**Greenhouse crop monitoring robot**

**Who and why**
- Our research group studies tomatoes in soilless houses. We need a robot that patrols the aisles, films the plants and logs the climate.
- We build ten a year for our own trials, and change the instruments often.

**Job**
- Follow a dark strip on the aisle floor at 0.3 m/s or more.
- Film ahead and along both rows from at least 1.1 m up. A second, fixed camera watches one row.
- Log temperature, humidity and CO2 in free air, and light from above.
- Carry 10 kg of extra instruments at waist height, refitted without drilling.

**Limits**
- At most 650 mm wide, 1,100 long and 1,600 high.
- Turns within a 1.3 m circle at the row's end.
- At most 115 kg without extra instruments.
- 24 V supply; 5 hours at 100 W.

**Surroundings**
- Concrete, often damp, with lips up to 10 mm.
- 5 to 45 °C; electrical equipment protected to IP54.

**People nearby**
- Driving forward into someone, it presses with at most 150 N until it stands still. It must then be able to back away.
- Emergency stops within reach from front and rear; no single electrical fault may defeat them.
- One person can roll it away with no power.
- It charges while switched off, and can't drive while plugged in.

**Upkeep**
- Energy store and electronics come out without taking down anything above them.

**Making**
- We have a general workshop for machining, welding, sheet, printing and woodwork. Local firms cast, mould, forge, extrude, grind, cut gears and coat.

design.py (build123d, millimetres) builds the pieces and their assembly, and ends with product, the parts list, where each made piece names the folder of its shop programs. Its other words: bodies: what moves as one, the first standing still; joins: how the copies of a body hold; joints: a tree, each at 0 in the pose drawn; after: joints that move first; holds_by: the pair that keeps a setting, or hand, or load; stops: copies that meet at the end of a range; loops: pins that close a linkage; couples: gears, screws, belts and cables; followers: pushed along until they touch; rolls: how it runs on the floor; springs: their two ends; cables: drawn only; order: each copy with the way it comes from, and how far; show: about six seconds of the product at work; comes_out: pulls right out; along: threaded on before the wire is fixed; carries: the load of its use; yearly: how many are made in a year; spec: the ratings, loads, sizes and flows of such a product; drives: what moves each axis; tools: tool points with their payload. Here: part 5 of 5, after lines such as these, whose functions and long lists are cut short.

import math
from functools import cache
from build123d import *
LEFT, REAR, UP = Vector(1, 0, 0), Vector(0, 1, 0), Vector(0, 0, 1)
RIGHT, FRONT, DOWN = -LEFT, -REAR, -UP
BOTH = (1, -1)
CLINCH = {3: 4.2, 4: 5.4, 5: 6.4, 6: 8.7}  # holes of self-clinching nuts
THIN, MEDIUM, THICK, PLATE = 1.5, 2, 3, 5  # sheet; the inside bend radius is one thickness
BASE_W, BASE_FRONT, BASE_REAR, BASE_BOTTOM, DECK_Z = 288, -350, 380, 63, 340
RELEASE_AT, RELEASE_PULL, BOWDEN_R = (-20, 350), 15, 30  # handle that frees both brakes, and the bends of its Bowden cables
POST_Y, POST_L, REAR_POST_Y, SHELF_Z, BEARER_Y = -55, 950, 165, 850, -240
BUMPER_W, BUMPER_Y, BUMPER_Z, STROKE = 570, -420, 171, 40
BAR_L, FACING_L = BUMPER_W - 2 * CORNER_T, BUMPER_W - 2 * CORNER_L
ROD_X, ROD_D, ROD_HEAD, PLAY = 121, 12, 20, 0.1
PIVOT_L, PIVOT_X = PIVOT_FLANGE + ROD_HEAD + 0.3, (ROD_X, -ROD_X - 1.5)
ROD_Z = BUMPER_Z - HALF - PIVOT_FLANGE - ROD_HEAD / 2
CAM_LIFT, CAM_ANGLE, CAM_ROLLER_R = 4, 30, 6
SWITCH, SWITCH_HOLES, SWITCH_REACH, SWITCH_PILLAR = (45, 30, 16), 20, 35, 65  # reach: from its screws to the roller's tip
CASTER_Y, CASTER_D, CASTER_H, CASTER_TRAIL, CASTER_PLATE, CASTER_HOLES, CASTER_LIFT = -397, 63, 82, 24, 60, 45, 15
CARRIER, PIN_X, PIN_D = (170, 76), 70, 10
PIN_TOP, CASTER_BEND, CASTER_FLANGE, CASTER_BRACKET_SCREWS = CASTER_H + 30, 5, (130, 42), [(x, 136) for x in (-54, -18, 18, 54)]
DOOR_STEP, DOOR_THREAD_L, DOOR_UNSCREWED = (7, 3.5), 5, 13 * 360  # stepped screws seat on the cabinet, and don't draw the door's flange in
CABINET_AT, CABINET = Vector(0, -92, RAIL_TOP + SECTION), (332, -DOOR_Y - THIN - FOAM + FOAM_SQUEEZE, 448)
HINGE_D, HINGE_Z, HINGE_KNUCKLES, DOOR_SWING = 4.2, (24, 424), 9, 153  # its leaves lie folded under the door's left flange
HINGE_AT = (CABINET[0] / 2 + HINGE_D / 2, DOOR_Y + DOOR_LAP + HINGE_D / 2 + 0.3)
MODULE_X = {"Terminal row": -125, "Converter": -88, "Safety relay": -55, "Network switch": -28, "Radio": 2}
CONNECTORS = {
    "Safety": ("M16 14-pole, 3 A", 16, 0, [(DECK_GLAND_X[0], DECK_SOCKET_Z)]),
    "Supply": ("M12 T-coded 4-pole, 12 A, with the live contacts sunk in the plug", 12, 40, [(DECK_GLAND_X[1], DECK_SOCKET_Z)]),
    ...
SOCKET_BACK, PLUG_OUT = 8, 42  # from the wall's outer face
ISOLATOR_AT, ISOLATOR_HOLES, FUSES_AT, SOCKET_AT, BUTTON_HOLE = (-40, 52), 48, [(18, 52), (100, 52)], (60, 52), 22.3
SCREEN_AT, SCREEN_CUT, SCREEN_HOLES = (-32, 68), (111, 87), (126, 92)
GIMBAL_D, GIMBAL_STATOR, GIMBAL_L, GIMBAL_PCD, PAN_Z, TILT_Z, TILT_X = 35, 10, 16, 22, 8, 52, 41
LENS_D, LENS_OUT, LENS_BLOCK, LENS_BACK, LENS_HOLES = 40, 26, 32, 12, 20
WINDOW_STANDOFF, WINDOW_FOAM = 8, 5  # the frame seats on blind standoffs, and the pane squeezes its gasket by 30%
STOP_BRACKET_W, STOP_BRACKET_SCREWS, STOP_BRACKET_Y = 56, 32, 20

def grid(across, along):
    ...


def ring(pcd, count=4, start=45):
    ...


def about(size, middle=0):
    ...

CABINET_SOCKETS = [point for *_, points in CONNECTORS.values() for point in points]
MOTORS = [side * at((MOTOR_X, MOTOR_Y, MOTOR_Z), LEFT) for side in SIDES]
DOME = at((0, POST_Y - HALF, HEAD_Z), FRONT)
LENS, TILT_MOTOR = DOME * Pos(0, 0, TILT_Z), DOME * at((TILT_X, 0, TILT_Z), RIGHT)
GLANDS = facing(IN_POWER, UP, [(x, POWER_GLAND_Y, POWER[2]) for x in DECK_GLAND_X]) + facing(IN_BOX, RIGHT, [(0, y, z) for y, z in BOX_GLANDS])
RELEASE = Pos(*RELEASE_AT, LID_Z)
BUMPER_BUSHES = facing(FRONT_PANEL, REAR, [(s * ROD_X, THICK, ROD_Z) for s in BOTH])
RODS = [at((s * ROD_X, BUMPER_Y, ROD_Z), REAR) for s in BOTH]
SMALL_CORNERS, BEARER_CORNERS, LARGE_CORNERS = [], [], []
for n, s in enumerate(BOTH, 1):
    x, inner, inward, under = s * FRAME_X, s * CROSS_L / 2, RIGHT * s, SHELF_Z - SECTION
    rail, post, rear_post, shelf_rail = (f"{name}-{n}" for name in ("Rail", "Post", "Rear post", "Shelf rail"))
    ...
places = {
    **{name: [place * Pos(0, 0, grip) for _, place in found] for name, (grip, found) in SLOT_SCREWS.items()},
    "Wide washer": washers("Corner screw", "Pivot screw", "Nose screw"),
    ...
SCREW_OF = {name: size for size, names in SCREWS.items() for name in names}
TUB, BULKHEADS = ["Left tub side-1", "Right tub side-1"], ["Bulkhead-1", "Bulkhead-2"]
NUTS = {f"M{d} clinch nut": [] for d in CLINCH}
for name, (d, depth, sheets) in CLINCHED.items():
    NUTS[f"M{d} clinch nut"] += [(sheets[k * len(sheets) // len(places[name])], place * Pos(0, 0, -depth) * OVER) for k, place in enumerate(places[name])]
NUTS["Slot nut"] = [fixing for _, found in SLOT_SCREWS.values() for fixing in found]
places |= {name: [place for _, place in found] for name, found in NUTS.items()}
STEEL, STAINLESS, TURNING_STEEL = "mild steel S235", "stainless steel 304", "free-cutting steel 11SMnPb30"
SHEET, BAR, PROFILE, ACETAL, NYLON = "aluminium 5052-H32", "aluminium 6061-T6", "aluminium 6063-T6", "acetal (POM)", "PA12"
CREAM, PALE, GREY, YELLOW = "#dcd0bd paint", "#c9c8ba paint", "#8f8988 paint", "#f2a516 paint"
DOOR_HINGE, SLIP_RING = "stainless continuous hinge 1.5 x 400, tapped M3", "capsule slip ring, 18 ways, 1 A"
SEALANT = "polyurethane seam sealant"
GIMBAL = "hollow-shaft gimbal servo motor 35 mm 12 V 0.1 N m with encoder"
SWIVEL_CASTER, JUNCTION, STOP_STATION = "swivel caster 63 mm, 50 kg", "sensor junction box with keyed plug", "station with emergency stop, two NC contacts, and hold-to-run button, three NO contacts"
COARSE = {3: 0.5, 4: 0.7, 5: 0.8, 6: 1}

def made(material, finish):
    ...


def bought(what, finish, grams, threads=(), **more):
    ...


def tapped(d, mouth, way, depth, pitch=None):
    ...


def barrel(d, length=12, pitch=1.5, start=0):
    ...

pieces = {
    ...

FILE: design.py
    **{f"{name} socket": bought(f"panel socket and plug, {kind}, IP67", "chrome", 15, [barrel(16, SOCKET_BACK)]) for name, (kind, *_) in CONNECTORS.items()},
    **{f"{name} plug": bought(f"panel socket and plug, {kind}, IP67", "black plastic", 12) for name, (kind, *_) in CONNECTORS.items()},
    "Gland nut": bought("gland lock nut M16 x 1.5", "black plastic", 2, [tapped(16, (0, 0, 0), UP, 5, 1.5)]),
    "Power cover": made(SHEET, CREAM),
    "Power cover seal": bought(SEALANT, "grey plastic", 2, material="TPU"),
    "Power gasket": made("foam", "black rubber"),
    "Contactor": bought("DC contactor 24 V 50 A with mirror contact", "black plastic", 250),
    "Precharge resistor": bought("aluminium-clad resistor 22 ohm 50 W", "aluminium", 35),
    "Charge fuse": bought("panel fuse holder 12 mm with 15 A fuse", "black plastic", 10, [barrel(12)]),
    "Control fuse": bought("panel fuse holder 12 mm with 10 A fuse", "black plastic", 10, [barrel(12)]),
    "Breather": bought("screw-in membrane vent plug M12 x 1.5, IP67", "black plastic", 3, [barrel(12)]),
    "Bus bar": bought("three-pole stud distribution block 60 A", "black plastic", 90),
    "Isolator switch": bought("battery isolator switch 24 V 100 A", "red plastic", 120, [tapped(4, (x, 0, 0), DOWN, 10) for x in about(ISOLATOR_HOLES)]),
    "Charge socket": bought("charge socket 24 V 10 A, 22 mm, with inhibit pin and sealing cap", "black plastic", 25, [barrel(22)]),
    "Console body": made(SHEET, "#c4c5bc paint"),
    "Console hood": made(SHEET, "#c4c5bc paint"),
    "Console gasket": made("foam", "black rubber"),
    "Console body seal": bought(SEALANT, "grey plastic", 0.3, material="TPU"),
    "Touch panel": bought("touch panel 4.3 inch 24 V", "black plastic", 280, [tapped(3, p, UP, 5.5) for p in grid(*SCREEN_HOLES)]),
    "Rear stop button": bought("emergency stop button 22 mm, two NC contacts", "#a3141c plastic", 45, [barrel(22)]),
    "Reset button": bought("push button 22 mm, one NO contact", "blue plastic", 30, [barrel(22)]),
    "Back-off button": bought("hold-to-run push button 22 mm, three NO contacts", "yellow plastic", 40, [barrel(22)]),
    "Button nut": bought("panel nut M22 x 1.5", "black plastic", 3, [tapped(22, (0, 0, 0), UP, 5, 1.5)]),
    "Pilot lamp": bought("pilot lamp 24 V, 12 mm", "red plastic", 8, [barrel(12)]),
    "Aerial": bought("stub aerial 2.4 GHz, 12 mm", "white plastic", 15, [barrel(12)]),
    "Lamp nut": bought("panel nut M12 x 1.5", "black plastic", 1, [tapped(12, (0, 0, 0), UP, 4, 1.5)]),
    "Speaker": bought("USB speaker bar 5 V 3 W", "black plastic", 260),
    "Dome housing": made(NYLON, PALE),
    "Dome insert": {"bought": "INSERT M4x6"},
    "Dome seal": made("foam", "black rubber"),
    "Sealing washer": bought("stainless washer 6.4 x 18 with bonded EPDM seal", "stainless steel", 2),
    "Conduit bung": bought("split rubber bung for an 11 mm hole and a 5 mm cable", "black rubber", 1, material="rubber EPDM"),
    "Dome bubble": bought("polycarbonate dome bubble 168 mm, smoked", "#23252b clear", 110, material="PC"),
    "Dome ring": made(NYLON, PALE),
    "Camera hub": bought("PoE video encoder and two-axis gimbal driver module", "black plastic", 25),
    "Gimbal stator": bought(GIMBAL, "black paint", 45, [tapped(3, p, UP, 6) for p in ring(GIMBAL_PCD)]),
    "Gimbal rotor": bought(GIMBAL, "black paint", 20, [tapped(3, (x, y, GIMBAL_L), DOWN, 5) for x, y in ring(GIMBAL_PCD)]),
    "Slip ring": bought(SLIP_RING, "black plastic", 3),
    "Slip ring rotor": bought(SLIP_RING, "black plastic", 1),
    "Pan yoke": made(SHEET, "black anodised aluminium"),
    "Yoke bush": bought("nylon cable bush for an 8 mm hole", "black plastic", 0.2, material="PA6"),
    "Dome liner": made(NYLON, "black plastic"),
    "Lens bracket": made(SHEET, "black anodised aluminium"),
    "Lens block": bought("camera block with wide-angle lens", "#4a4c55 plastic", 60, [tapped(3, (x, 0, -LENS_BACK), UP, 6) for x in about(LENS_HOLES)]),
    "Sensor box": made(SHEET, GREY),
    "Sensor box cover": made(SHEET, GREY),
    "Sensor box seal": bought(SEALANT, "grey plastic", 2, material="TPU"),
    "Box gasket": made("foam", "black rubber"),
    "Side window": made("acrylic", "clear"),
    "Window frame": made(SHEET, "black anodised aluminium"),
    "Window gasket": made("foam", "black rubber"),
    "Window standoff": bought("blind self-clinching standoff M3 x 8, stainless", "stainless steel", 0.6, [tapped(3, (0, 0, WINDOW_STANDOFF), DOWN, 5)], material=STAINLESS),
    "Box standoff": {"bought": "STANDOFF M3x8"},
    "Crop camera": bought("PoE colour camera with 6 mm lens and sensor input", "black plastic", 240),
    "Climate sensor": bought("temperature, humidity and CO2 sensor in a fan-aspirated radiation shield, 12 V 1.5 W", "white plastic", 320),
    "Stop bracket": made(SHEET, "aluminium"),
    "Stop button base": bought(STOP_STATION, "black plastic", 130, [tapped(4, (x, STOP_BRACKET_Y, 0), UP, 9) for x in about(STOP_BRACKET_SCREWS)]),
    "Stop button lid": bought(STOP_STATION, "#e8801a plastic", 65),
    "Stop button": bought(STOP_STATION, "#a3141c plastic", 35),
    "Mast back-off button": bought(STOP_STATION, "yellow plastic", 20),
    "Light sensor": bought("light sensor 0 to 100,000 lx, self-adhesive", "white plastic", 20),
    **{name: {"bought": f"{standard} M{d}x{length}", "finish": "stainless steel"} for name, (standard, d, length) in SCREW_OF.items()},
}
pieces["Door leaf screw"]["finish"] = CREAM  # painted with the cabinet
for name in (  # they stand outside the gasketed boxes, or in their walls
    "Brake release", "Brake release handle", "Gearmotor", "Gearmotor shaft", "Link fuse", "Main fuse", "Battery plug", "Signal terminal block",
    "Range sensor", "Junction box", "Harness plug", "Nose trim", "Line sensor", "Air filter", "Isolator switch", "Control fuse", "Charge fuse", "Charge socket",
    "Touch panel", "Rear stop button", "Reset button", "Back-off button", "Pilot lamp", "Aerial", "Speaker",
    "Climate sensor", "Stop button base", "Stop button lid", "Stop button", "Mast back-off button", "Light sensor",
):
    pieces[name]["bought"] += ", IP54"
for name, piece in pieces.items():
    if "bought" not in piece:
        piece["folder"] = name.lower().replace(" ", "_")


def every(*names):
    return [f"{name}-{k + 1}" for name in names for k in range(len(places[name]))]


def share(name, index, count):
    """One of count equal runs of a piece's copies."""
    copies = every(name)
    return copies[index * len(copies) // count : (index + 1) * len(copies) // count]


def nuts_in(host):
    return [copy for name, found in NUTS.items() for copy, (holder, _) in zip(every(name), found) if holder == host]


def axis_of(copy):
    name, _, number = copy.rpartition("-")
    return places[name][int(number) - 1].z_axis.direction


def put(copies, way=None, travel=40):
    step = {"put": [copies] if isinstance(copies, str) else copies}
    return {**step, "from": way, "travel": travel} if way else step


def driven(copies, travel=None, sense=1):
    """Steps for screws, nuts and the like, which each come along their own axis."""
    ways = {}
    for copy in every(copies) if isinstance(copies, str) else copies:
        ways.setdefault(tuple(round(v * sense, 4) for v in axis_of(copy)), []).append(copy)
    return [put(group, way, travel or SCREW_OF[group[0].rpartition("-")[0]][2] + 2) for way, group in ways.items()]


def led(copy, *path):
    """A step with several straight moves, from the copy's place outward."""
    return {"put": [copy], "path": list(path)}


def built(name, steps, way, travel):
    """A group that is built aside, and then put in."""
    return [{"group": name, "steps": steps}, put("@" + name, way, travel)]


def loaded(host, way, travel, *more):
    """A profile, with its slot nuts slid in from one end."""
    return built(host.lower(), [put(host), put(nuts_in(host) + list(more), axis_of(host), POST_L)], way, travel)


def clinched(sheet):
    return [put(sheet), *driven(nuts_in(sheet), 8)]


def housed(holder, n, way, seal=()):
    rings = [f"Bearing outer ring-{n}", f"Bearing inner ring-{n}"]
    return [put(holder), *(put(copy, way, 30) for copy in seal), put(rings, way, 20)]


def poured(name):
    return [{"put": [copy], "in_place": "poured"} for copy in every(name)]


WHEELS = ["left front wheel", "left rear wheel", "right rear wheel", "right front wheel"]
BUMPER_RODS, DOOR_LOCKS = ["left bumper rod", "right bumper rod"], ["lower door screw", "upper door screw"]
PLUNGERS = ["left plunger", "right plunger"]
OUTWARD = [LEFT, LEFT, RIGHT, RIGHT]
bodies = {"chassis": []}
for k, wheel in enumerate(WHEELS):
    n, side = k + 1, k // 2 + 1
    bodies[wheel] = [f"{name}-{n}" for name in ("Axle", "Axle spacer", "Axle washer", "Axle screw with thread lock", "Hub key", "Small sprocket", "Bearing inner ring", "Hub", "Rim", "Tyre", "Rim ring", "Hub washer", "Hub nut")]
    bodies[wheel] += [f"Bearing inner ring-{n + 4}", *share("Wheel screw", k, 4)]
    bodies[wheel] += [f"{name}-{side}" for name in (("Sprocket key", "Axle sleeve") if k % 2 else ("Long sprocket key", "Large sprocket", "Inner spacer"))]
for n, side in enumerate(("left", "right"), 1):
    bodies[f"{side} motor"] = [f"Gearmotor shaft-{n}", f"Small sprocket-{n + 4}", f"Sprocket set screw-{n}"]
    bodies[f"{side} plunger"] = [f"Switch plunger-{n}"]
    bodies[f"{side} bumper rod"] = [("Bumper rod-1", "Slotted bumper rod-1")[n - 1], f"Bumper spring-{n}", f"Stop pin-{n}"]
    bodies[DOOR_LOCKS[n - 1]] = [f"Door screw-{n}"]
bodies["bumper"] = nuts_in("Bumper bar-1") + every(
    "Bumper bar", "Wide washer", "Bumper facing", "Left corner", "Right corner", "Corner screw", "Bumper pivot", "Pivot screw", "Sensor plate", "Sensor plate screw",
    "Sensor guard", "Guard screw", "Range sensor", "Range sensor screw", "Junction box", "Harness plug", "Junction screw",
    "Nose top", "Nose band", "Nose skirt", "Nose guard", "Nose trim", "Nose spacer", "Nose screw", "Skirt screw", "Skirt nut", "Sensor hanger", "Line sensor", "Line sensor screw", "Lead clip")
bodies["caster carrier"] = nuts_in("Caster carrier-1") + every("Caster carrier", "Caster bush", "Bush screw", "Caster plate", "Caster screw with thread lock")
bodies["caster fork"] = every("Caster fork")
bodies["caster wheel"] = every("Caster wheel")
bodies["camera yoke"] = ["Gimbal rotor-1", "Gimbal stator-2", *nuts_in("Pan yoke-1"), *every("Pan yoke", "Slip ring rotor", "Yoke bush", "Yoke screw", "Dome liner", "Liner screw")]
bodies["camera lens"] = ["Gimbal rotor-2", *every("Lens bracket", "Lens block", "Lens screw")]
bodies["cabinet door"] = every("Cabinet door", "Door leaf", "Door leaf screw", "Door gasket", "Vent patch", "Computer", "Computer screw")
bodies["brake release"] = every("Brake release handle")

CAPPED = [f"{host}-{1 if host == 'Bearer' else n}" for n in (1, 2) for host in ("Post", "Rail", "Rail", "Shelf rail", "Bearer")]
joins = [
    *([f"Bearing outer ring-{n}", f"Bearing housing-{n}", "press"] for n in range(1, 5)),
    *([f"Circlip-{n}", f"Bearing housing-{n}", "snap"] for n in range(1, 5)),
    *([pin, rod, "press"] for pin, rod in zip(every("Stop pin"), every("Bumper rod", "Slotted bumper rod"))),
    *([f"Axle seal-{n}", f"Bearing housing-{n}", "press"] for n in range(1, 5)),
    *([cap, host, "press"] for cap, host in zip(every("End cap"), CAPPED)),
    *([clip, "Post-2", "clamp"] for clip in every("Cable clip")),
    *([module, "Mounting rail-1", "snap"] for module in every(*MODULE_X, "Rail end stop")),
    ["Conduit bung-1", "Dome housing-1", "press"],
    ["Deck lead seal-1", "Lid-1", "press"],
    ["Console lead seal-1", "Shelf-1", "press"],
    *([nut, sheet, "press"] for d in CLINCH for nut, (sheet, _) in zip(every(f"M{d} clinch nut"), NUTS[f"M{d} clinch nut"])),
    *([part, sheet, "press"] for name, sheet in (("Battery stop stud", "Battery tray-1"), ("Window standoff", "Sensor box-1"), ("Plate standoff", "Cabinet-1"), ("Box standoff", "Sensor box-1"), ("Board standoff", "Electronics plate-1")) for part in every(name)),
    *([insert, "Dome housing-1", "press"] for insert in every("Dome insert")),
    ["Yoke bush-1", "Pan yoke-1", "press"],
    *([part, "Cabinet door-1", "glue"] for part in every("Door gasket", "Vent patch")),  # self-adhesive
    *([pad, host, "glue"] for pad, host in zip(every("Battery pad"), every("Battery strap", "Battery strap", "Rear battery stop", "Front battery stop"))),  # self-adhesive
    *([gasket, sheet, "glue"] for gasket, sheet in (("Lid gasket-1", "Lid-1"), ("Power gasket-1", "Lid-1"), ("Cowl gasket-1", "Lid-1"), ("Console gasket-1", "Shelf-1"), ("Window gasket-1", "Sensor box-1"), ("Box gasket-1", "Sensor box cover-1"))),  # self-adhesive
    *([bead, f"{box}-1", "glue"] for box in ("Lid", "Cabinet", "Power cover", "Console body", "Sensor box") for bead in every(f"{box} seal")),
    *([bead, sheet, "glue"] for bead, side in zip(every("Deck seal"), TUB) for sheet in ("Lid-1", side)),
    *([boot, f"Battery-{n}", "press"] for boot, n in zip(every("Pole boot"), (1, 2, 1))),
    ["Slip ring-1", "Dome housing-1", "glue"],
    *([piece, "Nose top-1", "weld"] for piece in every("Sensor hanger", "Nose band")),  # TIG stitches, inside
    ["Lead clip-1", "Nose guard-1", "glue"],
    ["Console hood-1", "Console body-1", "weld"],  # TIG, ground flush
    ["Nose trim-1", "Nose band-1", "glue"],
    ["Light sensor-1", "Sensor box-1", "glue"],
    ["Camera hub-1", "Dome housing-1", "glue"],  # foam tape
]



def drive_side(k):
    """One half of the tub with its whole drive, built while a straight driver reaches both its faces."""
    n, out = k + 1, OUTWARD[2 * k]
    steps = clinched(TUB[k])
    for m in (2 * k + 1, 2 * k + 2):
        steps += built(f"axle {m}", [
            put(f"Axle-{m}"),
            *built(f"outer bearing {m}", [*housed(f"Bearing housing-{m}", m, -out, [f"Axle seal-{m}"]), put(f"Circlip-{m}", -out, 10)], -out, 90),
            put(f"Axle spacer-{m}", -out, 70),
            put([f"Long sprocket key-{n}" if m % 2 else f"Sprocket key-{n}", f"Hub key-{m}"], UP, 10),
        ], out, 90)
        steps += [*driven(share("Housing screw with thread lock", m - 1, 8)), put(f"Small sprocket-{m}", -out, 60)]
        steps += [put(f"Large sprocket-{n}", -out, 45), put(f"Inner spacer-{n}", -out, 25)] if m % 2 else [put(f"Axle sleeve-{n}", -out, 45)]
    stay_screws = lambda run: [*driven(share("Dowel washer", run, 4), 10), *driven(share("Dowel screw", run, 4)), *driven(share("Stay screw", run, 4))]
    return [
        *steps,
        {"put": [f"Axle chain-{n}"], "in_place": "threaded"},  # it closes with a connecting link
        put(share("Bay stay", k, 2) + share("Dowel stay", k, 2), -out, 20), *stay_screws(k), put(share("Foot shim", k, 2), -out, 40),
        *built(f"bulkhead {n}", [
            *clinched(f"Bulkhead-{n}"),
            *(step for m in (2 * k + 1, 2 * k + 2) for step in built(f"inner bearing {m}", housed(f"Floating housing-{m}", m + 4, out), -out, 20)),
            *driven(share("Housing screw with thread lock", k + 2, 4)),
            put(f"Tensioner pin-{n}", out, 20), put(f"Tensioner washer-{n}", -out, 10), *driven([f"Tensioner screw-{n}"]), put(f"Tensioner-{n}", out, 40),
            put(f"Motor driver-{n}", -out, 20), *driven(share("Driver screw", k, 2)),
        ], -out, 150),
        *stay_screws(k + 2), *driven(share("Bulkhead screw", k, 2)), put(share("Axle washer", k, 2), -out, 15), *driven(share("Axle screw with thread lock", k, 2), 40),
        put(f"Tray keeper-{n}", -out, 80), *driven([f"Keeper screw-{n}"]),
        *built(f"gearmotor {n}", [
            put([f"Gearmotor-{n}", f"Gearmotor shaft-{n}"]), put(f"Motor plate-{n}", out, 45), *driven(share("Gearmotor screw", k, 2)),
            put(f"Small sprocket-{n + 4}", out, 25), put(f"Sprocket set screw-{n}", UP, 15),
        ], -out, 60),
        *driven(share("Motor plate screw", k, 2), 230), {"put": [f"Motor chain-{n}"], "in_place": "threaded"},  # riveted shut: no clip stands out toward the bumper's rod
    ]


order = [
    *drive_side(0), *built("right side", drive_side(1), RIGHT, 290), put("Floor strip-1", DOWN, 20), *driven("Floor strip screw"),
    put("Signal terminal block-1", FRONT, 100), *driven("Terminal screw"),
    *built("battery pack", [
        *clinched("Battery tray-1"), *driven("Battery stop stud", 18, -1), put("Main fuse-1", REAR, 20), *driven("Main fuse screw"), put("Battery plug-1", REAR, 20), *driven("Battery plug screw"),
        *built("front stop", [put("Front battery stop-1"), put("Battery pad-4", REAR, 10)], UP, 20),
        *built("rear stop", [*clinched("Rear battery stop-1"), put("Battery pad-3", FRONT, 10)], UP, 20), *driven("Battery stop nut", 15),
        put("Battery-1", UP, 190), put("Battery-2", UP, 190),
        {"group": "strap", "steps": [put("Battery strap-1"), put(every("Battery pad")[:2], DOWN, 10)]}, led("@strap", REAR * 14, UP * 20), *driven("Strap screw"),
        put(every("Pole boot", "Link fuse"), UP, 20), *driven("Pole screw"),
    ], REAR, 640),
    *(led(keeper, UP * 40, REAR * 150) for keeper in every("Tray keeper")[2:]), *driven(every("Keeper screw")[2:]), put("Tray chock-1", REAR, 110), *driven("Tray screw"),
    *built("front end", [
        *clinched("Front panel-1"), put("Handle-1", FRONT, 20), *driven(share("Handle screw", 0, 2)), put("Port grommet-1", FRONT, 20), *driven("Lead grommet", 20), *driven("Bumper buffer", 12),
        put(every("Bumper bush"), REAR, 40), *driven("Bumper bush screw"), put(every("Switch pillar"), REAR, 20), *driven("Pillar screw"),
        *built("caster unit", [
            put("Caster bracket-1"),
            *built("caster", [
                *clinched("Caster carrier-1"), put(every("Caster bush"), DOWN, 20), *driven("Bush screw"),
                put(every("Caster plate", "Caster fork", "Caster wheel"), DOWN, 20), *driven("Caster screw with thread lock"), put(every("Caster pin"), DOWN, 85), put(every("Caster spring"), UP, 35),
            ], DOWN, 20),
            *driven("Pin screw"),
        ], FRONT, 40),
        *driven("Caster bracket screw"),
        *built("bumper", [
            put("Bumper bar-1"), put(nuts_in("Bumper bar-1"), LEFT, BAR_L), put("Bumper facing-1", LEFT, BAR_L), put("Left corner-1", LEFT, 60), put("Right corner-1", RIGHT, 60),
            put(every("Bumper pivot"), DOWN, 15), put(every("Bumper rod", "Slotted bumper rod"), DOWN, 30), *driven(every("Wide washer")[:4], 10), *driven("Corner screw"), *driven("Pivot screw"),
            put(every("Nose spacer"), DOWN, 10),
            *built("nose", [
                put("Nose top-1"), put("Sensor hanger-1", DOWN, 20), put("Nose band-1", DOWN, 110), put("Nose trim-1", UP, 30), put("Nose skirt-1", DOWN, 100), put("Nose guard-1", DOWN, 90),
                *driven("Skirt screw"), *(led(nut, axis_of(nut) * 10, DOWN * 100) for nut in every("Skirt nut")),
                put("Line sensor-1", DOWN, 40), *driven("Line sensor screw"), put("Lead clip-1", RIGHT, 10),
            ], DOWN, 20),
            *driven(every("Wide washer")[4:], 10), *driven("Nose screw"),
            put("Sensor plate-1", UP, 20), *driven("Sensor plate screw"),
            put(every("Sensor guard"), UP, 20), *driven("Guard screw", 55), put(every("Range sensor"), FRONT, 30), *driven("Range sensor screw"),
            put(every("Junction box", "Harness plug"), UP, 30), *driven("Junction screw"), put(every("Bumper spring"), REAR, 140),
        ], FRONT, 160),
        put(every("Stop pin"), DOWN, 20), *(put([f"Bumper switch-{n}", f"Switch plunger-{n}"], REAR, 30) for n in (1, 2)), *driven("Switch screw"),
    ], FRONT, 90),
    *driven(share("Panel screw", 0, 2)),
    *built("lid", [
        *clinched("Lid-1"), put("Lid gasket-1", REAR, 20), put(every("Brake release", "Brake release handle"), UP, 40), *driven("Brake release nut", 35),
        *poured("Lid seal"), put("Cowl gasket-1", UP, 10), put("Vent cowl-1", UP, 10), *driven("Cowl screw"),
    ], UP, 40),
    put(["Deck lead seal-1", "Power gasket-1"], UP, 20),
    *built("battery door", [*clinched("Rear panel-1"), put("Handle-2", REAR, 20), *driven(share("Handle screw", 1, 2))], REAR, 60),
    *driven(share("Panel screw", 1, 2)), *driven("Lid screw"), *driven("Battery door screw"), *poured("Deck seal"),
    put(every("Contactor", "Precharge resistor", "Bus bar"), UP, 30), *driven("Power unit screw"),
    *built("power box", [
        put("Power cover-1"), *poured("Power cover seal"), *driven(every("Cable gland")[:4], 10), *driven(every("Gland nut")[:4], 10), put("Isolator switch-1", FRONT, 40), *driven("Isolator screw"),
        put(every("Control fuse", "Charge fuse", "Charge socket", "Breather"), REAR, 35), put([*every("Lamp nut")[2:], "Button nut-4"], FRONT, 35),
    ], UP, 70),
    *driven("Power cover screw"),
    *(step for host in every("Rail") for step in loaded(host, UP, 40)), *driven("Rail screw"),
]
corners = list(zip(every("Small corner bracket", "Bearer bracket", "Large corner bracket"), SMALL_CORNERS + BEARER_CORNERS + LARGE_CORNERS))
standing = every("Rail")
for host, way in [("Bearer-1", UP), *((h, UP) for h in every("Post", "Rear post", "Shelf rail")), *((h, FRONT) for h in every("Cross member")[:3]), ("Cross member-4", REAR)]:
    order += loaded(host, way, 40, *(every("Cable clip") if host == "Post-2" else ()))
    standing.append(host)
    for k, (bracket, (_, first, on_first, second, on_second)) in enumerate(corners):
        if host in (on_first, on_second) and on_first in standing and on_second in standing:
            order += [put(bracket, (first + second).normalized(), 20), *driven(share("Bracket screw", k, len(corners))[::-1], 28)]
order += [
    *driven("End cap", 15),
    *built("shelf", clinched("Shelf-1"), UP, 60), *driven("Shelf screw"), put(["Console lead seal-1", "Console gasket-1", *every("Shelf grommet")], UP, 20), put("Speaker-1", UP, 60), *driven("Speaker screw"),
    *built("console", [
        put("Console body-1"), put("Console hood-1", (UP + FRONT).normalized(), 60), *poured("Console body seal"), put("Touch panel-1", REAR, 35), *driven("Touch panel screw"),
        put(every("Rear stop button", "Reset button", "Back-off button"), REAR, 35), *driven(every("Button nut")[:3], 35), put(every("Pilot lamp", "Aerial"), UP, 25), *driven(every("Lamp nut")[:2], 25),
    ], UP, 30),
    *driven("Console screw"), *driven("Cabinet spacer", 12),
    *built("cabinet", [
        *clinched("Cabinet-1"), *poured("Cabinet seal"), put(every("Hinge leaf", "Door leaf"), LEFT, 20), *driven("Hinge screw"), *driven("Plate standoff", 15, -1),
        *(put([socket, plug], REAR, 12) for name in CONNECTORS for socket, plug in zip(every(f"{name} socket"), every(f"{name} plug"))), *driven(every("Gland nut")[len(GLANDS):], 10),
        put(every("Air filter"), REAR, 20), put("Fan-1", FRONT, 20), *driven("Fan screw"), *driven("Vent screw"),
    ], FRONT, 60),
    *driven("Cabinet foot screw"), *driven("Cabinet screw"),
    *built("electronics", [
        *clinched("Electronics plate-1"), *driven("Board standoff", 15, -1), put("Mounting rail-1", FRONT, 20), *driven("Mounting rail screw"),
        *(put(module, FRONT, 20) for module in every(*MODULE_X, "Rail end stop")), put("Controller board-1", FRONT, 30), *driven("Board screw"),
    ], FRONT, 210),
    *driven("Plate screw"),
    *built("door", [put("Cabinet door-1"), put(every("Door gasket", "Vent patch", "Computer"), REAR, 30), *driven("Computer screw")], FRONT, 60),
    *driven("Door leaf screw"), *driven("Door screw", 10),
    *built("stop station", [put("Stop bracket-1"), put(every("Stop button base", "Stop button lid", "Stop button", "Mast back-off button"), UP, 30), *driven("Stop button screw")], UP, 90),
    *driven("Stop bracket screw"),
    *built("sensor box", [
        *clinched("Sensor box-1"), *poured("Sensor box seal"), *driven("Box standoff", 12, -1), *driven(every("Cable gland")[4:], 10), *driven(every("Gland nut")[4:6], 10),
        *driven("Window standoff", 12, -1), put("Window gasket-1", LEFT, 20), put("Side window-1", LEFT, 20), put("Window frame-1", LEFT, 20), *driven("Window screw"),
    ], REAR, 40),
    *driven("Sensor box screw"), put("Crop camera-1", REAR, 80), *driven("Box unit screw"),
    *built("box cover", [put("Sensor box cover-1"), put("Box gasket-1", FRONT, 30)], REAR, 40), *driven("Box cover screw"), put("Light sensor-1", UP, 20),
    put("Climate sensor-1", REAR, 100), *driven("Climate sensor screw"),
    *built("dome", [
        put("Dome housing-1"), *driven("Dome insert", 10), put("Conduit bung-1", RIGHT, 15), put("Camera hub-1", FRONT, 30),
        put(every("Slip ring", "Slip ring rotor"), FRONT, 30), put(["Gimbal stator-1", "Gimbal rotor-1"], FRONT, 30), *driven("Pan motor screw"),
        *built("yoke", clinched("Pan yoke-1"), FRONT, 20), put("Yoke bush-1", FRONT, 40), *driven(share("Yoke screw", 0, 2)),
        *built("lens", [
            put(["Gimbal stator-2", "Gimbal rotor-2"]), put("Lens bracket-1", RIGHT, 20), *driven(share("Lens screw", 0, 2)), put("Lens block-1", FRONT, 30), *driven(share("Lens screw", 1, 2)),
        ], FRONT, 50),
        *driven(share("Yoke screw", 1, 2)),
    ], FRONT, 30),
    *driven("Sealing washer", 70), *driven("Dome screw", 70), put("Dome liner-1", FRONT, 70), *driven("Liner screw", 50),
    put("Dome seal-1", FRONT, 70), put("Dome bubble-1", FRONT, 70), put("Dome ring-1", FRONT, 70), *driven("Dome ring screw"),
]
for k, out in enumerate(OUTWARD):
    n = k + 1
    order += built(f"wheel {n}", [put(f"Hub-{n}"), put(f"Rim-{n}", out, 50), put(f"Tyre-{n}", out, 80), put(f"Rim ring-{n}", out, 20), *driven(share("Wheel screw", k, 4))], out, 85)
    order += [put(f"Hub washer-{n}", out, 35), put(f"Hub nut-{n}", out, 35)]


def cable(d, finish, *corners, bodies=("chassis",), radius=None):
    """A lead along straight runs, bent to its radius or 3.5 diameters at each corner; bodies: the one that carries each corner, the last one the rest."""
    points = [Vector(p) for p in corners]
    on = lambda k: bodies[min(k, len(bodies) - 1)]
    runs = [(b - a).normalized() for a, b in zip(points, points[1:])]
    through = [[on(0), points[0], runs[0]]]
    for k, (before, after) in enumerate(zip(runs, runs[1:]), 1):
        lead = (radius or 3.5 * d) * math.tan(math.radians(before.get_angle(after)) / 2)
        through += [[on(k), points[k] - before * lead, before], [on(k), points[k] + after * lead, after]]
    return {"d": d, "finish": finish, "through": through + [[on(len(runs)), points[-1], runs[-1]]]}


def plugged(d, finish, *corners, bodies=("chassis",)):
    """A lead that passes the cabinet's rear wall, in two lengths: one ends in the plug, the other on the socket."""
    points, wall = [Vector(p) for p in corners], CABINET_AT.Y
    k = next(k for k, (a, b) in enumerate(zip(points, points[1:])) if (a.X, a.Z - CABINET_AT.Z) in CABINET_SOCKETS and (a.Y - wall) * (b.Y - wall) < 0)
    near, far = ((p.X, wall + (PLUG_OUT if p.Y > wall else -SOCKET_BACK), p.Z) for p in points[k : k + 2])
    return [cable(d, finish, *points[: k + 1], near), cable(d, finish, far, *points[k + 1 :], bodies=bodies[k:] or bodies)]


def in_dome(*points):
    return [(DOME * Pos(*p)).position for p in points]


BLACK, RED, WHITE, BROWN, PLAIN, BLUE = "black rubber", "red rubber", "white plastic", "#6b4a2a plastic", "grey plastic", "blue plastic"
ORANGE, ONTO_DOOR = "orange plastic", lambda fixed: (*["chassis"] * fixed, "cabinet door")

# Supply rails
#   24 V battery: two 12 V 35 Ah, with a 40 A fuse and a flexible lead as their series link, and boots on the other poles; 30 A fuse and plug on their tray, 6 mm2 leads, isolator; minus goes to the bus bar's first pole.
#   24 V charge, 10 A: socket, its own 15 A fuse, the isolator's battery stud. So it charges with the robot switched off, and feeds nothing past the isolator.
#   24 V drive, 2 x 10 A, 15 A peak: isolator, contactor, third pole, a 2 x 4 mm2 lead to each motor driver. Each motor gives 0.64 N m at 10 A; through 100:1 at 70%, 44 N m, and 66 at peak.
#     The drivers' top speed is set to 2280 rpm, which is 0.31 m/s.
#   24 V control, 4 A: isolator, 10 A fuse, second pole; on to the fused terminal row, which feeds safety relay, controller board, switch, radio and converter.
#   24 V brakes, 2 x 0.5 A: from two contacts of the safety relay to the drivers' brake supply, apart from the drive rail, which the motors hold up as they run down.
#   12 V, 5 A: converter to the computer. 5 V, 1 A: the controller board's own converter. PoE from the switch feeds both cameras.
# Drives: each gearmotor's phases and brake, and its encoder, go to its driver; the drivers hang on the board's RS-485 bus, by the deck harness. The computer has the board's USB port, a UART of its own.
#   Both gimbal motors, their encoders and the lens block go to the camera hub, through the slip ring in the pan motor's shaft.
# Stop circuit: the safety relay reads three two-channel loops: both stop buttons; the bumper switches and the nose trim; the brake release's switch and the charge socket's inhibit pin.
#   Each bumper switch has a direct-opening contact in both channels, so either rod alone forces the stop.
#   When one opens, it takes the torque off both drivers, cuts the brakes' supply and drops the contactor. Reset works only if the contactor's mirror contact shows it open,
#   and charges the drivers through the precharge resistor for a second before the contactor closes.
#   While either back-off button is held, the relay mutes the bumper's loop alone, and the drivers' reverse-creep input is set: the robot can only back away, at 0.05 m/s.
#   After a bumper stop, pressing either of them also resets the relay. Letting go then drops it again, and only the reset button lets the robot drive on.
#   With no power, the handle on the rear deck pulls both brake levers and locks by a quarter turn, so that the robot can be pushed.
# Inputs of the board: line sensor and four range sensors (deck harness), light sensor (stop lead), relay state, battery voltage.
#   Its outputs: fan and pilot lamp. The climate sensor plugs into the crop camera, the speaker into the computer.
# Every lead comes to the cabinet by a connector that fits no other, but for the two cameras, which may change places. The aerial's is 50 ohm coax all the way.
cables = [
    # Battery tray
    cable(6, RED, (-30, 71.5, 243), (-5, 71.5, 250), (-5, -25.5, 250), (-31, -25.5, 243)),  # series link
    cable(6, RED, (42, 36.5, 241), (42, 240, 241), (-15, 335, 190), (-15, 335, 132), (-15, 301, 132)),
    cable(6, RED, (15, 301, 132), (15, 328, 132), (70, 328, 87), (70, 283, 87), (40.5, 283, 87)),
    cable(6, BLACK, (50, -18, 241), (60, 0, 241), (60, 240, 241), (68, 283, 190), (68, 283, 103), (40.5, 283, 103)),
    # Power box
    cable(6, RED, (-40.5, 283, 87), (-81, 283, 87), (-81, 283, 200), (-81, 92, 200), (-81, 92, 300), (-12, 88, 300), (-12, 88, 402), (-28, 120, 402), (-28, 150.5, 402)),
    cable(6, BLACK, (-40.5, 283, 103), (-73, 283, 103), (-73, 283, 192), (-73, 100, 192), (-73, 100, 290), (-2, 94, 290), (-2, 94, 400), (60, 100, 400), (60, 100, 369)),
    cable(6, RED, (-52, 150.5, 402), (-52, 115, 402), (-105, 90, 435), (-105, 45, 435), (-105, 45, 402)),
    cable(6, RED, (-75, 45, 402), (-75, 45, 438), (-40, 56, 438), (110, 56, 438), (110, 100, 425), (110, 100, 369)),
    cable(3, RED, (-52, 154, 407), (-52, 154, 430), (18, 135, 430), (18, 135, 402), (18, 160, 402)),
    cable(3, RED, (22, 166, 402), (36, 166, 402), (42, 135, 385), (80, 118, 385), (80, 100, 385), (80, 100, 369)),
    cable(4, RED, (64, 160, 402), (64, 135, 402), (100, 135, 402), (100, 160, 402)),
    cable(4, RED, (100, 166, 406), (100, 166, 440), (-28, 154, 440), (-28, 154, 407)),
    cable(4, BLACK, (56, 160, 399), (56, 125, 399), (70, 100, 395), (70, 100, 369)),
    cable(3, ORANGE, (60, 160, 407), (60, 125, 407), (30, 120, 385), (-45, 120, 385), (-45, 55, 380), (-62, 55, 380)),  # inhibit pin, by the contactor's lead
    cable(3, RED, (-115, 105, 358), (-132, 105, 358), (-132, 45, 380), (-118, 45, 380)),  # precharge, switched by the contactor's lead
    cable(3, RED, (-65, 105, 358), (-40, 105, 380), (-40, 45, 398), (-70, 45, 398)),
    cable(7, BLACK, (100, 100, 369), (100, 100, 424), (13, 78, 424), (13, 78, 290), (13, 40, 274), (47, 40, 274)),
    cable(7, BLACK, (90, 100, 369), (90, 100, 412), (9, 89, 412), (9, 89, 256), (-14, 20, 256), (-14, -40, 274), (-47, -40, 274)),
    # Motors, brakes and encoders
    *(cable(7, BLACK, (-62 * s, -216 * s, 287), (-62 * s, -170 * s, 287), (20 * s, -120 * s, 270), (20 * s, -40 * s, 274), (47 * s, -40 * s, 274)) for s in BOTH),
    *(cable(5, PLAIN, (-62 * s, -216 * s, 306), (-62 * s, -170 * s, 306), (26 * s, -115 * s, 317), (26 * s, -40 * s, 317), (47 * s, -40 * s, 317)) for s in BOTH),
    cable(4, BLUE, (15, -275, 85), (15, -275, 246), (15, -222, 246), (30, -70, 300), (30, 0, 317), (47, 0, 317)),
    cable(4, BLUE, (-15, -275, 85), (-15, -275, 246), (-15, -222, 246), (-30, -70, 300), (-30, 0, 317), (-47, 0, 317)),
    cable(4, ORANGE, (-25, -275, 85), (-25, -275, 246), (-25, -222, 246), (-25, -70, 306), (-25, -20, 317), (-47, -20, 317)),  # torque off, reverse creep and brake supply
    cable(4, ORANGE, (-47, -30, 317), (47, -30, 317)),
    # Brake release: two Bowden cables, and its switch
    cable(4, BLACK, (-16, 350, 318), (-16, 350, 275), (38, 324, 296.5), (95, 324, 296.5), radius=BOWDEN_R),
    cable(4, BLACK, (-24, 350, 318), (-24, 350, 270), (131, 345, 270), (131, 300, 240), (131, -290, 240), (131, -324, 270), (20, -324, 296.5), (-95, -324, 296.5), radius=BOWDEN_R),
    cable(3, ORANGE, (-20, 341, 326), (-20, 326, 326), (-20, 305, 342.5), (-20, 215, 342.5), (-34, 60, 326), (-34, 20, 317), (-47, 20, 317)),
    # From the cabinet to the deck
    *plugged(7, BLACK, (-125, -135, 610), (-125, -135, 578), (-125, -205, 578), (20, -205, 578), (20, -205, 525), (20, 35, 525), (20, 35, 395), (80, 72, 395), (80, 89, 360)),
    *plugged(5, PLAIN, (-60, -165, 600), (-60, -165, 562), (55, -165, 562), (55, -165, 525), (55, 35, 525), (55, 35, 368), (-62, 35, 368)),
    *plugged(8, PLAIN, (53, -124, 645), (53, -190, 645), (90, -190, 525), (90, 35, 525), (90, 35, 410), (2, 68, 410), (2, 68, 305), (2, -110, 300), (5, -222, 247), (5, -275, 247), (5, -275, 85)),
    *plugged(6, BROWN, (-50, -135, 600), (-50, -135, 555), (-15, -145, 525), (-15, 35, 525), (-15, 35, 410), (-11, 74, 410), (-11, 74, 312), (-8, -110, 305), (-5, -222, 247), (-5, -275, 247), (-5, -275, 85)),
    # Bumper and nose
    *(cable(3, BLACK, (214 * s, -408, 209), (180 * s, -408, 209), (130 * s, -432, 200), (25 * s, -432, 200), (25 * s, -418, 200), bodies=("bumper",)) for s in BOTH),
    *(cable(3, BLACK, (81 * s, -408, 205), (39 * s, -408, 205), bodies=("bumper",)) for s in BOTH),
    cable(5, BLACK, (26, -415, 222), (26, -436, 222), (54, -436, 222), (76, -436, 195), (114, -436, 195), (114, -384, 197), (104, -372, 230), (104, -328, 230), (70, -312, 200), (25, -300, 170), (25, -275, 120), (25, -275, 85), bodies=(*["bumper"] * 5, "chassis")),
    cable(4, "#c9c23a plastic", (150, -414, 194), (140, -402, 196), (126, -384, 197), (113, -372, 226), (113, -326, 226), (121, -322, 180), (121, -341, 165), bodies=("bumper", "bumper", "chassis")),  # bonds the bar to the base
    *(cable(3, BLACK, (46 * s, -274, 144), (34 * s, -274, 144), (34 * s, -300, 115), (32 * s, -300, 78), (32 * s, -286, 78)) for s in BOTH),
    cable(3, BLACK, (-111, -408, 114), (-111, -408, 56), (-111, -380, 56), (-60, -360, 62), (-60, -316, 106), (-20, -305, 100), (-10, -286, 78), bodies=(*["bumper"] * 3, "chassis")),
    cable(4, BLACK, (55, -506, 46), (68, -506, 46), (98.5, -455, 46), (98.5, -385, 46), (60, -358, 64), (60, -316, 106), (20, -305, 100), (10, -286, 78), bodies=(*["bumper"] * 4, "chassis")),
    # Mast
    *plugged(5, WHITE, *in_dome((-28, 50, 10), (-58, 46, 12), (-62, 0, 14), (-152, 0, 14)), (-152, -84, 1215), (-152, -59, 1175), (-152, -59, 935), (-126, -81, 885), (-126, -81, 690), (-25, -30, 690), (-25, -30, 780), (-25, -140, 780), (-25, -140, 690)),
    *plugged(6, BLACK, (85, -10, 1318), (18, -10, 1318), (18, -10, 1213), (-95, -10, 1213), (-143, -55, 1180), (-143, -55, 935), (-118, -81, 890), (-118, -81, 706), (-55, -26, 706), (-55, -26, 780), (-55, -160, 780), (-31, -160, 730), (-31, -160, 690)),
    *plugged(6, BROWN, (-172, -20, 1310), (-172, -20, 1225), (-152, -20, 1200), (-153.5, -50.5, 1165), (-153.5, -50.5, 928), (-150, -79, 898), (-133, -81, 865), (-133, -81, 674), (-85, -27, 674), (-85, -27, 780), (-85, -135, 780), (-55, -135, 730), (-55, -135, 690)),  # both mast buttons and the light sensor, fourteen cores
    cable(3, BLACK, (33, -15, 1405), (-50, -15, 1405), (-50, -15, 1340), (-84.5, -15, 1340)),
    cable(5, PLAIN, (-60, 15, 1280), (-60, 15, 1333), (85, 15, 1333)),
    # Dome
    *(cable(2, BLACK, *in_dome((x, 17.3, 13), (x, 37, 13))) for x in (-2, 2)),
    cable(2, BLACK, *in_dome((-16, 0, 52), (-25, 0, 52), (-25, 0, 29), (1.2, -1.2, 29), (1.2, -1.2, 22)), bodies=("camera lens", "camera yoke")),  # leaves the block on the tilt axis, so it only twists
    *(cable(1.5, BLACK, *in_dome((36 + d, 17.5, 52), (36 + d, 28 + d, 52), (20, 28 + d, 29.2), (-d, 28 + d, 29.2), (-d, 0.7, 29.2), (-d, 0.7, 22)), bodies=("camera yoke",)) for d in (-0.8, 0.8)),
    cable(3, BLACK, *in_dome((-2.7, 0, 5), (-26, 0, 5), (-44, 0, 9), (-44, 24, 10), (-18, 24, 10), (-18, 37, 10))),
    # Console and speaker
    *plugged(5, PLAIN, (0, 130, 915), (0, 90, 915), (0, 90, 780), (5, 0, 780), (5, -165, 780), (123, -165, 663), (123, -124, 663)),
    *plugged(6, BROWN, (72, 130, 950), (72, 92, 950), (9, 92, 900), (9, 92, 750), (35, 0, 750), (35, -152, 750), (-52, -152, 740), (-52, -152, 690)),  # all three buttons, twelve cores
    *(cable(3, BLACK, (x, 130, 895), (x, 112, 895), (to, 112, 945), (to, 130, 945)) for x, to in ((54, 66), (88, 78))),
    cable(3, BLACK, (25, 107, 970), (25, 107, 945), (10, 115, 945), (10, 130, 945)),
    *plugged(4, BLACK, (90, 107, 977), (90, 107, 957), (90, 70, 925), (-7, 86, 885), (-7, 86, 750), (5, 0, 750), (5, -130, 750), (5, -130, 690)),
    *plugged(4, BLACK, (0, -39, 873), (0, 0, 873), (0, 0, 815), (35, -20, 780), (35, -232, 780), (154, -232, 780), (154, -232, 425), (154, -282, 425), (154, -282, 620), (112, -282, 620), bodies=ONTO_DOOR(7)),
    # In the cabinet; the computer's leads cross to the door in loops beside its hinge
    *(cable(3, RED, (-125 + dx, -130, 680), (-125 + dx, -130, 705 + dz), (x, -125, 705 + dz), (x, -125, 690)) for dx, dz, x in ((10, 0, -88), (5, 5, -50), (0, 10, -20), (-5, 15, 10))),
    cable(3, RED, (-120, -150, 610), (-120, -150, 580), (30, -150, 580), (30, -150, 685), (54, -150, 685), (54, -124, 685)),
    cable(4, BLACK, (-88, -160, 600), (-88, -160, 570), (-88, -232, 570), (128, -232, 570), (128, -232, 425), (128, -282, 425), (128, -282, 500), (112, -282, 500), bodies=ONTO_DOOR(5)),
    cable(5, BLUE, (-28, -197, 660), (-28, -232, 660), (137, -232, 660), (137, -232, 425), (137, -282, 425), (137, -282, 540), (112, -282, 540), bodies=ONTO_DOOR(4)),
    cable(4, BLUE, (2, -197, 635), (2, -220, 635), (-28, -220, 635), (-28, -197, 635)),
    cable(4, BLACK, (88, -124, 591), (88, -124, 538), (146, -124, 538), (146, -232, 538), (146, -232, 425), (146, -282, 425), (146, -282, 580), (112, -282, 580), bodies=ONTO_DOOR(5)),  # USB, 39 straight for its plug
    cable(3, BLACK, (53, -124, 618), (53, -145, 618), (35, -140, 490), (-88, -150, 505), (-88, -116.5, 505)),
    cable(4, PLAIN, (-48, -170, 690), (-48, -170, 720), (140, -160, 720), (140, -160, 619), (123, -124, 619)),
]

product = {
    "name": "Greenhouse crop monitoring robot",
    "yearly": 10,
    "pieces": pieces,
    "bodies": bodies,
    "joins": joins,

    "joints": [
        *({"name": wheel, "type": "hinge", "on": "chassis", "moves": wheel, "at": place.position, "axis": LEFT} for wheel, place in zip(WHEELS, places["Tyre"])),
        *({"name": motor, "type": "hinge", "on": "chassis", "moves": motor, "at": place.position, "axis": LEFT} for motor, place in zip(("left motor", "right motor"), MOTORS)),
        *({"name": rod, "type": "slide", "on": "chassis", "moves": rod, "at": place.position, "axis": REAR, "range": [0, STROKE]} for rod, place in zip(BUMPER_RODS, BUMPER_BUSHES)),
        {"name": "bumper skew", "type": "hinge", "on": BUMPER_RODS[0], "moves": "bumper", "at": RODS[0].position, "axis": UP},
        *({"name": plunger, "type": "slide", "on": "chassis", "moves": plunger, "at": place.position + REAR * SWITCH[2] / 2, "axis": RIGHT * s, "range": [0, CAM_LIFT]} for plunger, place, s in zip(PLUNGERS, places["Switch plunger"], BOTH)),
        {"name": "caster lift", "type": "slide", "on": "chassis", "moves": "caster carrier", "at": [PIN_X, CASTER_Y, CASTER_H], "axis": UP, "range": [0, CASTER_LIFT]},
        {"name": "caster swivel", "type": "hinge", "on": "caster carrier", "moves": "caster fork", "at": [0, CASTER_Y, CASTER_H - 10], "axis": UP},
        {"name": "caster wheel", "type": "hinge", "on": "caster fork", "moves": "caster wheel", "at": places["Caster wheel"][0].position, "axis": LEFT},
        {"name": "camera pan", "type": "hinge", "on": "chassis", "moves": "camera yoke", "at": places["Gimbal stator"][0].position, "axis": FRONT, "range": [-170, 170]},
        {"name": "camera tilt", "type": "hinge", "on": "camera yoke", "moves": "camera lens", "at": TILT_MOTOR.position, "axis": LEFT, "range": [0, 90]},
        *({"name": lock, "type": "screw", "on": "chassis", "moves": lock, "at": place.position, "axis": RIGHT, "pitch": COARSE[4], "range": [0, DOOR_UNSCREWED], "comes_out": True} for lock, place in zip(DOOR_LOCKS, places["Door screw"])),
        {"name": "cabinet door", "type": "hinge", "on": "chassis", "moves": "cabinet door", "at": CABINET_AT + (*HINGE_AT, CABINET[2] / 2), "axis": UP, "range": [0, DOOR_SWING], "after": dict.fromkeys(DOOR_LOCKS, DOOR_UNSCREWED), "holds_by": "hand"},
        {"name": "brake release", "type": "slide", "on": "chassis", "moves": "brake release", "at": RELEASE.position, "axis": UP, "range": [0, RELEASE_PULL], "holds_by": ["Brake release-1", "Brake release handle-1"]},
    ],
    "loops": [{"between": [BUMPER_RODS[1], "bumper"], "type": "slot", "at": [PIVOT_X[1], BUMPER_Y, ROD_Z], "axis": UP, "along": LEFT}],
    "stops": [
        *({"joint": rod, "at": 0, "between": [f"Stop pin-{n}", f"Bumper bush-{n}"]} for n, rod in enumerate(BUMPER_RODS, 1)),
        *({"joint": rod, "at": STROKE, "between": ["Bumper bar-1", f"Bumper buffer-{n}"]} for n, rod in enumerate(BUMPER_RODS, 1)),
        {"joint": "caster lift", "at": 0, "between": ["Caster bush-1", "Caster pin-1"]},
        {"joint": "caster lift", "at": CASTER_LIFT, "between": ["Caster carrier-1", "Caster bracket-1"]},
    ],
    "couples": [
        *({"follows": WHEELS[2 * k + 1], "drive": WHEELS[2 * k], "between": [f"Small sprocket-{2 * k + 2}", f"Small sprocket-{2 * k + 1}"], "belt": f"Axle chain-{k + 1}"} for k in (0, 1)),
        *({"follows": motor, "drive": WHEELS[2 * k], "between": [f"Small sprocket-{k + 5}", f"Large sprocket-{k + 1}"], "belt": f"Motor chain-{k + 1}"} for k, motor in enumerate(("left motor", "right motor"))),
    ],
    "followers": [{"joint": plunger, "between": pair, "toward": -1} for plunger, *pair in zip(PLUNGERS, every("Switch plunger"), every("Bumper rod", "Slotted bumper rod"))],
    "drives": [
        *({"joint": WHEELS[2 * k], "by": [f"Gearmotor-{k + 1}", f"Gearmotor shaft-{k + 1}"], "rated": 44, "peak": 66, "speed": 137, "brake": True} for k in (0, 1)),
        *({"joint": joint, "by": [f"Gimbal stator-{n}", f"Gimbal rotor-{n}"], "rated": 0.1, "peak": 0.2, "speed": 60} for n, joint in enumerate(("camera pan", "camera tilt"), 1)),
    ],
    "springs": [
        *({"copy": f"Bumper spring-{n}", "from": [BUMPER_RODS[n - 1], [s * ROD_X, BUMPER_Y + ROD_HEAD / 2, ROD_Z]], "to": ["chassis", [s * ROD_X, BASE_FRONT, ROD_Z]]} for n, s in enumerate(BOTH, 1)),
        *({"copy": f"Caster spring-{n}", "from": ["caster carrier", [s * PIN_X, CASTER_Y, CASTER_H + THICK]], "to": ["chassis", [s * PIN_X, CASTER_Y, PIN_TOP]]} for n, s in enumerate(BOTH, 1)),
    ],
    "rolls": {"along": FRONT, "wheels": [*([wheel, f"Tyre-{n}"] for n, wheel in enumerate(WHEELS, 1)), ["caster wheel", "Caster wheel-1"]]},
    "tools": [{"on": "Shelf-1", "at": [0, 0, SHELF_Z + THICK], "payload_kg": 10}],
    "carries": [{"on": ["Shelf-1"], "newtons": 100}],
    "cables": cables,
    "order": order,
    "show": [
        {"move": {"roll": 400}, "seconds": 1.5},
        {"move": {"camera pan": 90, "camera tilt": 70}, "seconds": 1.2},
        {"move": {"camera pan": -90}, "seconds": 1.5},
        {"move": {"roll": 800, "camera pan": 0, "camera tilt": 0}, "seconds": 1.5},
        {"move": dict.fromkeys(BUMPER_RODS, 30), "seconds": 0.4},
        {"move": {"roll": 760, **dict.fromkeys(BUMPER_RODS, 0)}, "seconds": 0.8},
    ],
    "spec": {"size": [570, None, 1431], "grams": 90000, "volts": 24, "watts": 100, "run_hours": 5, "ip": 54, "celsius": [5, 45]},
}
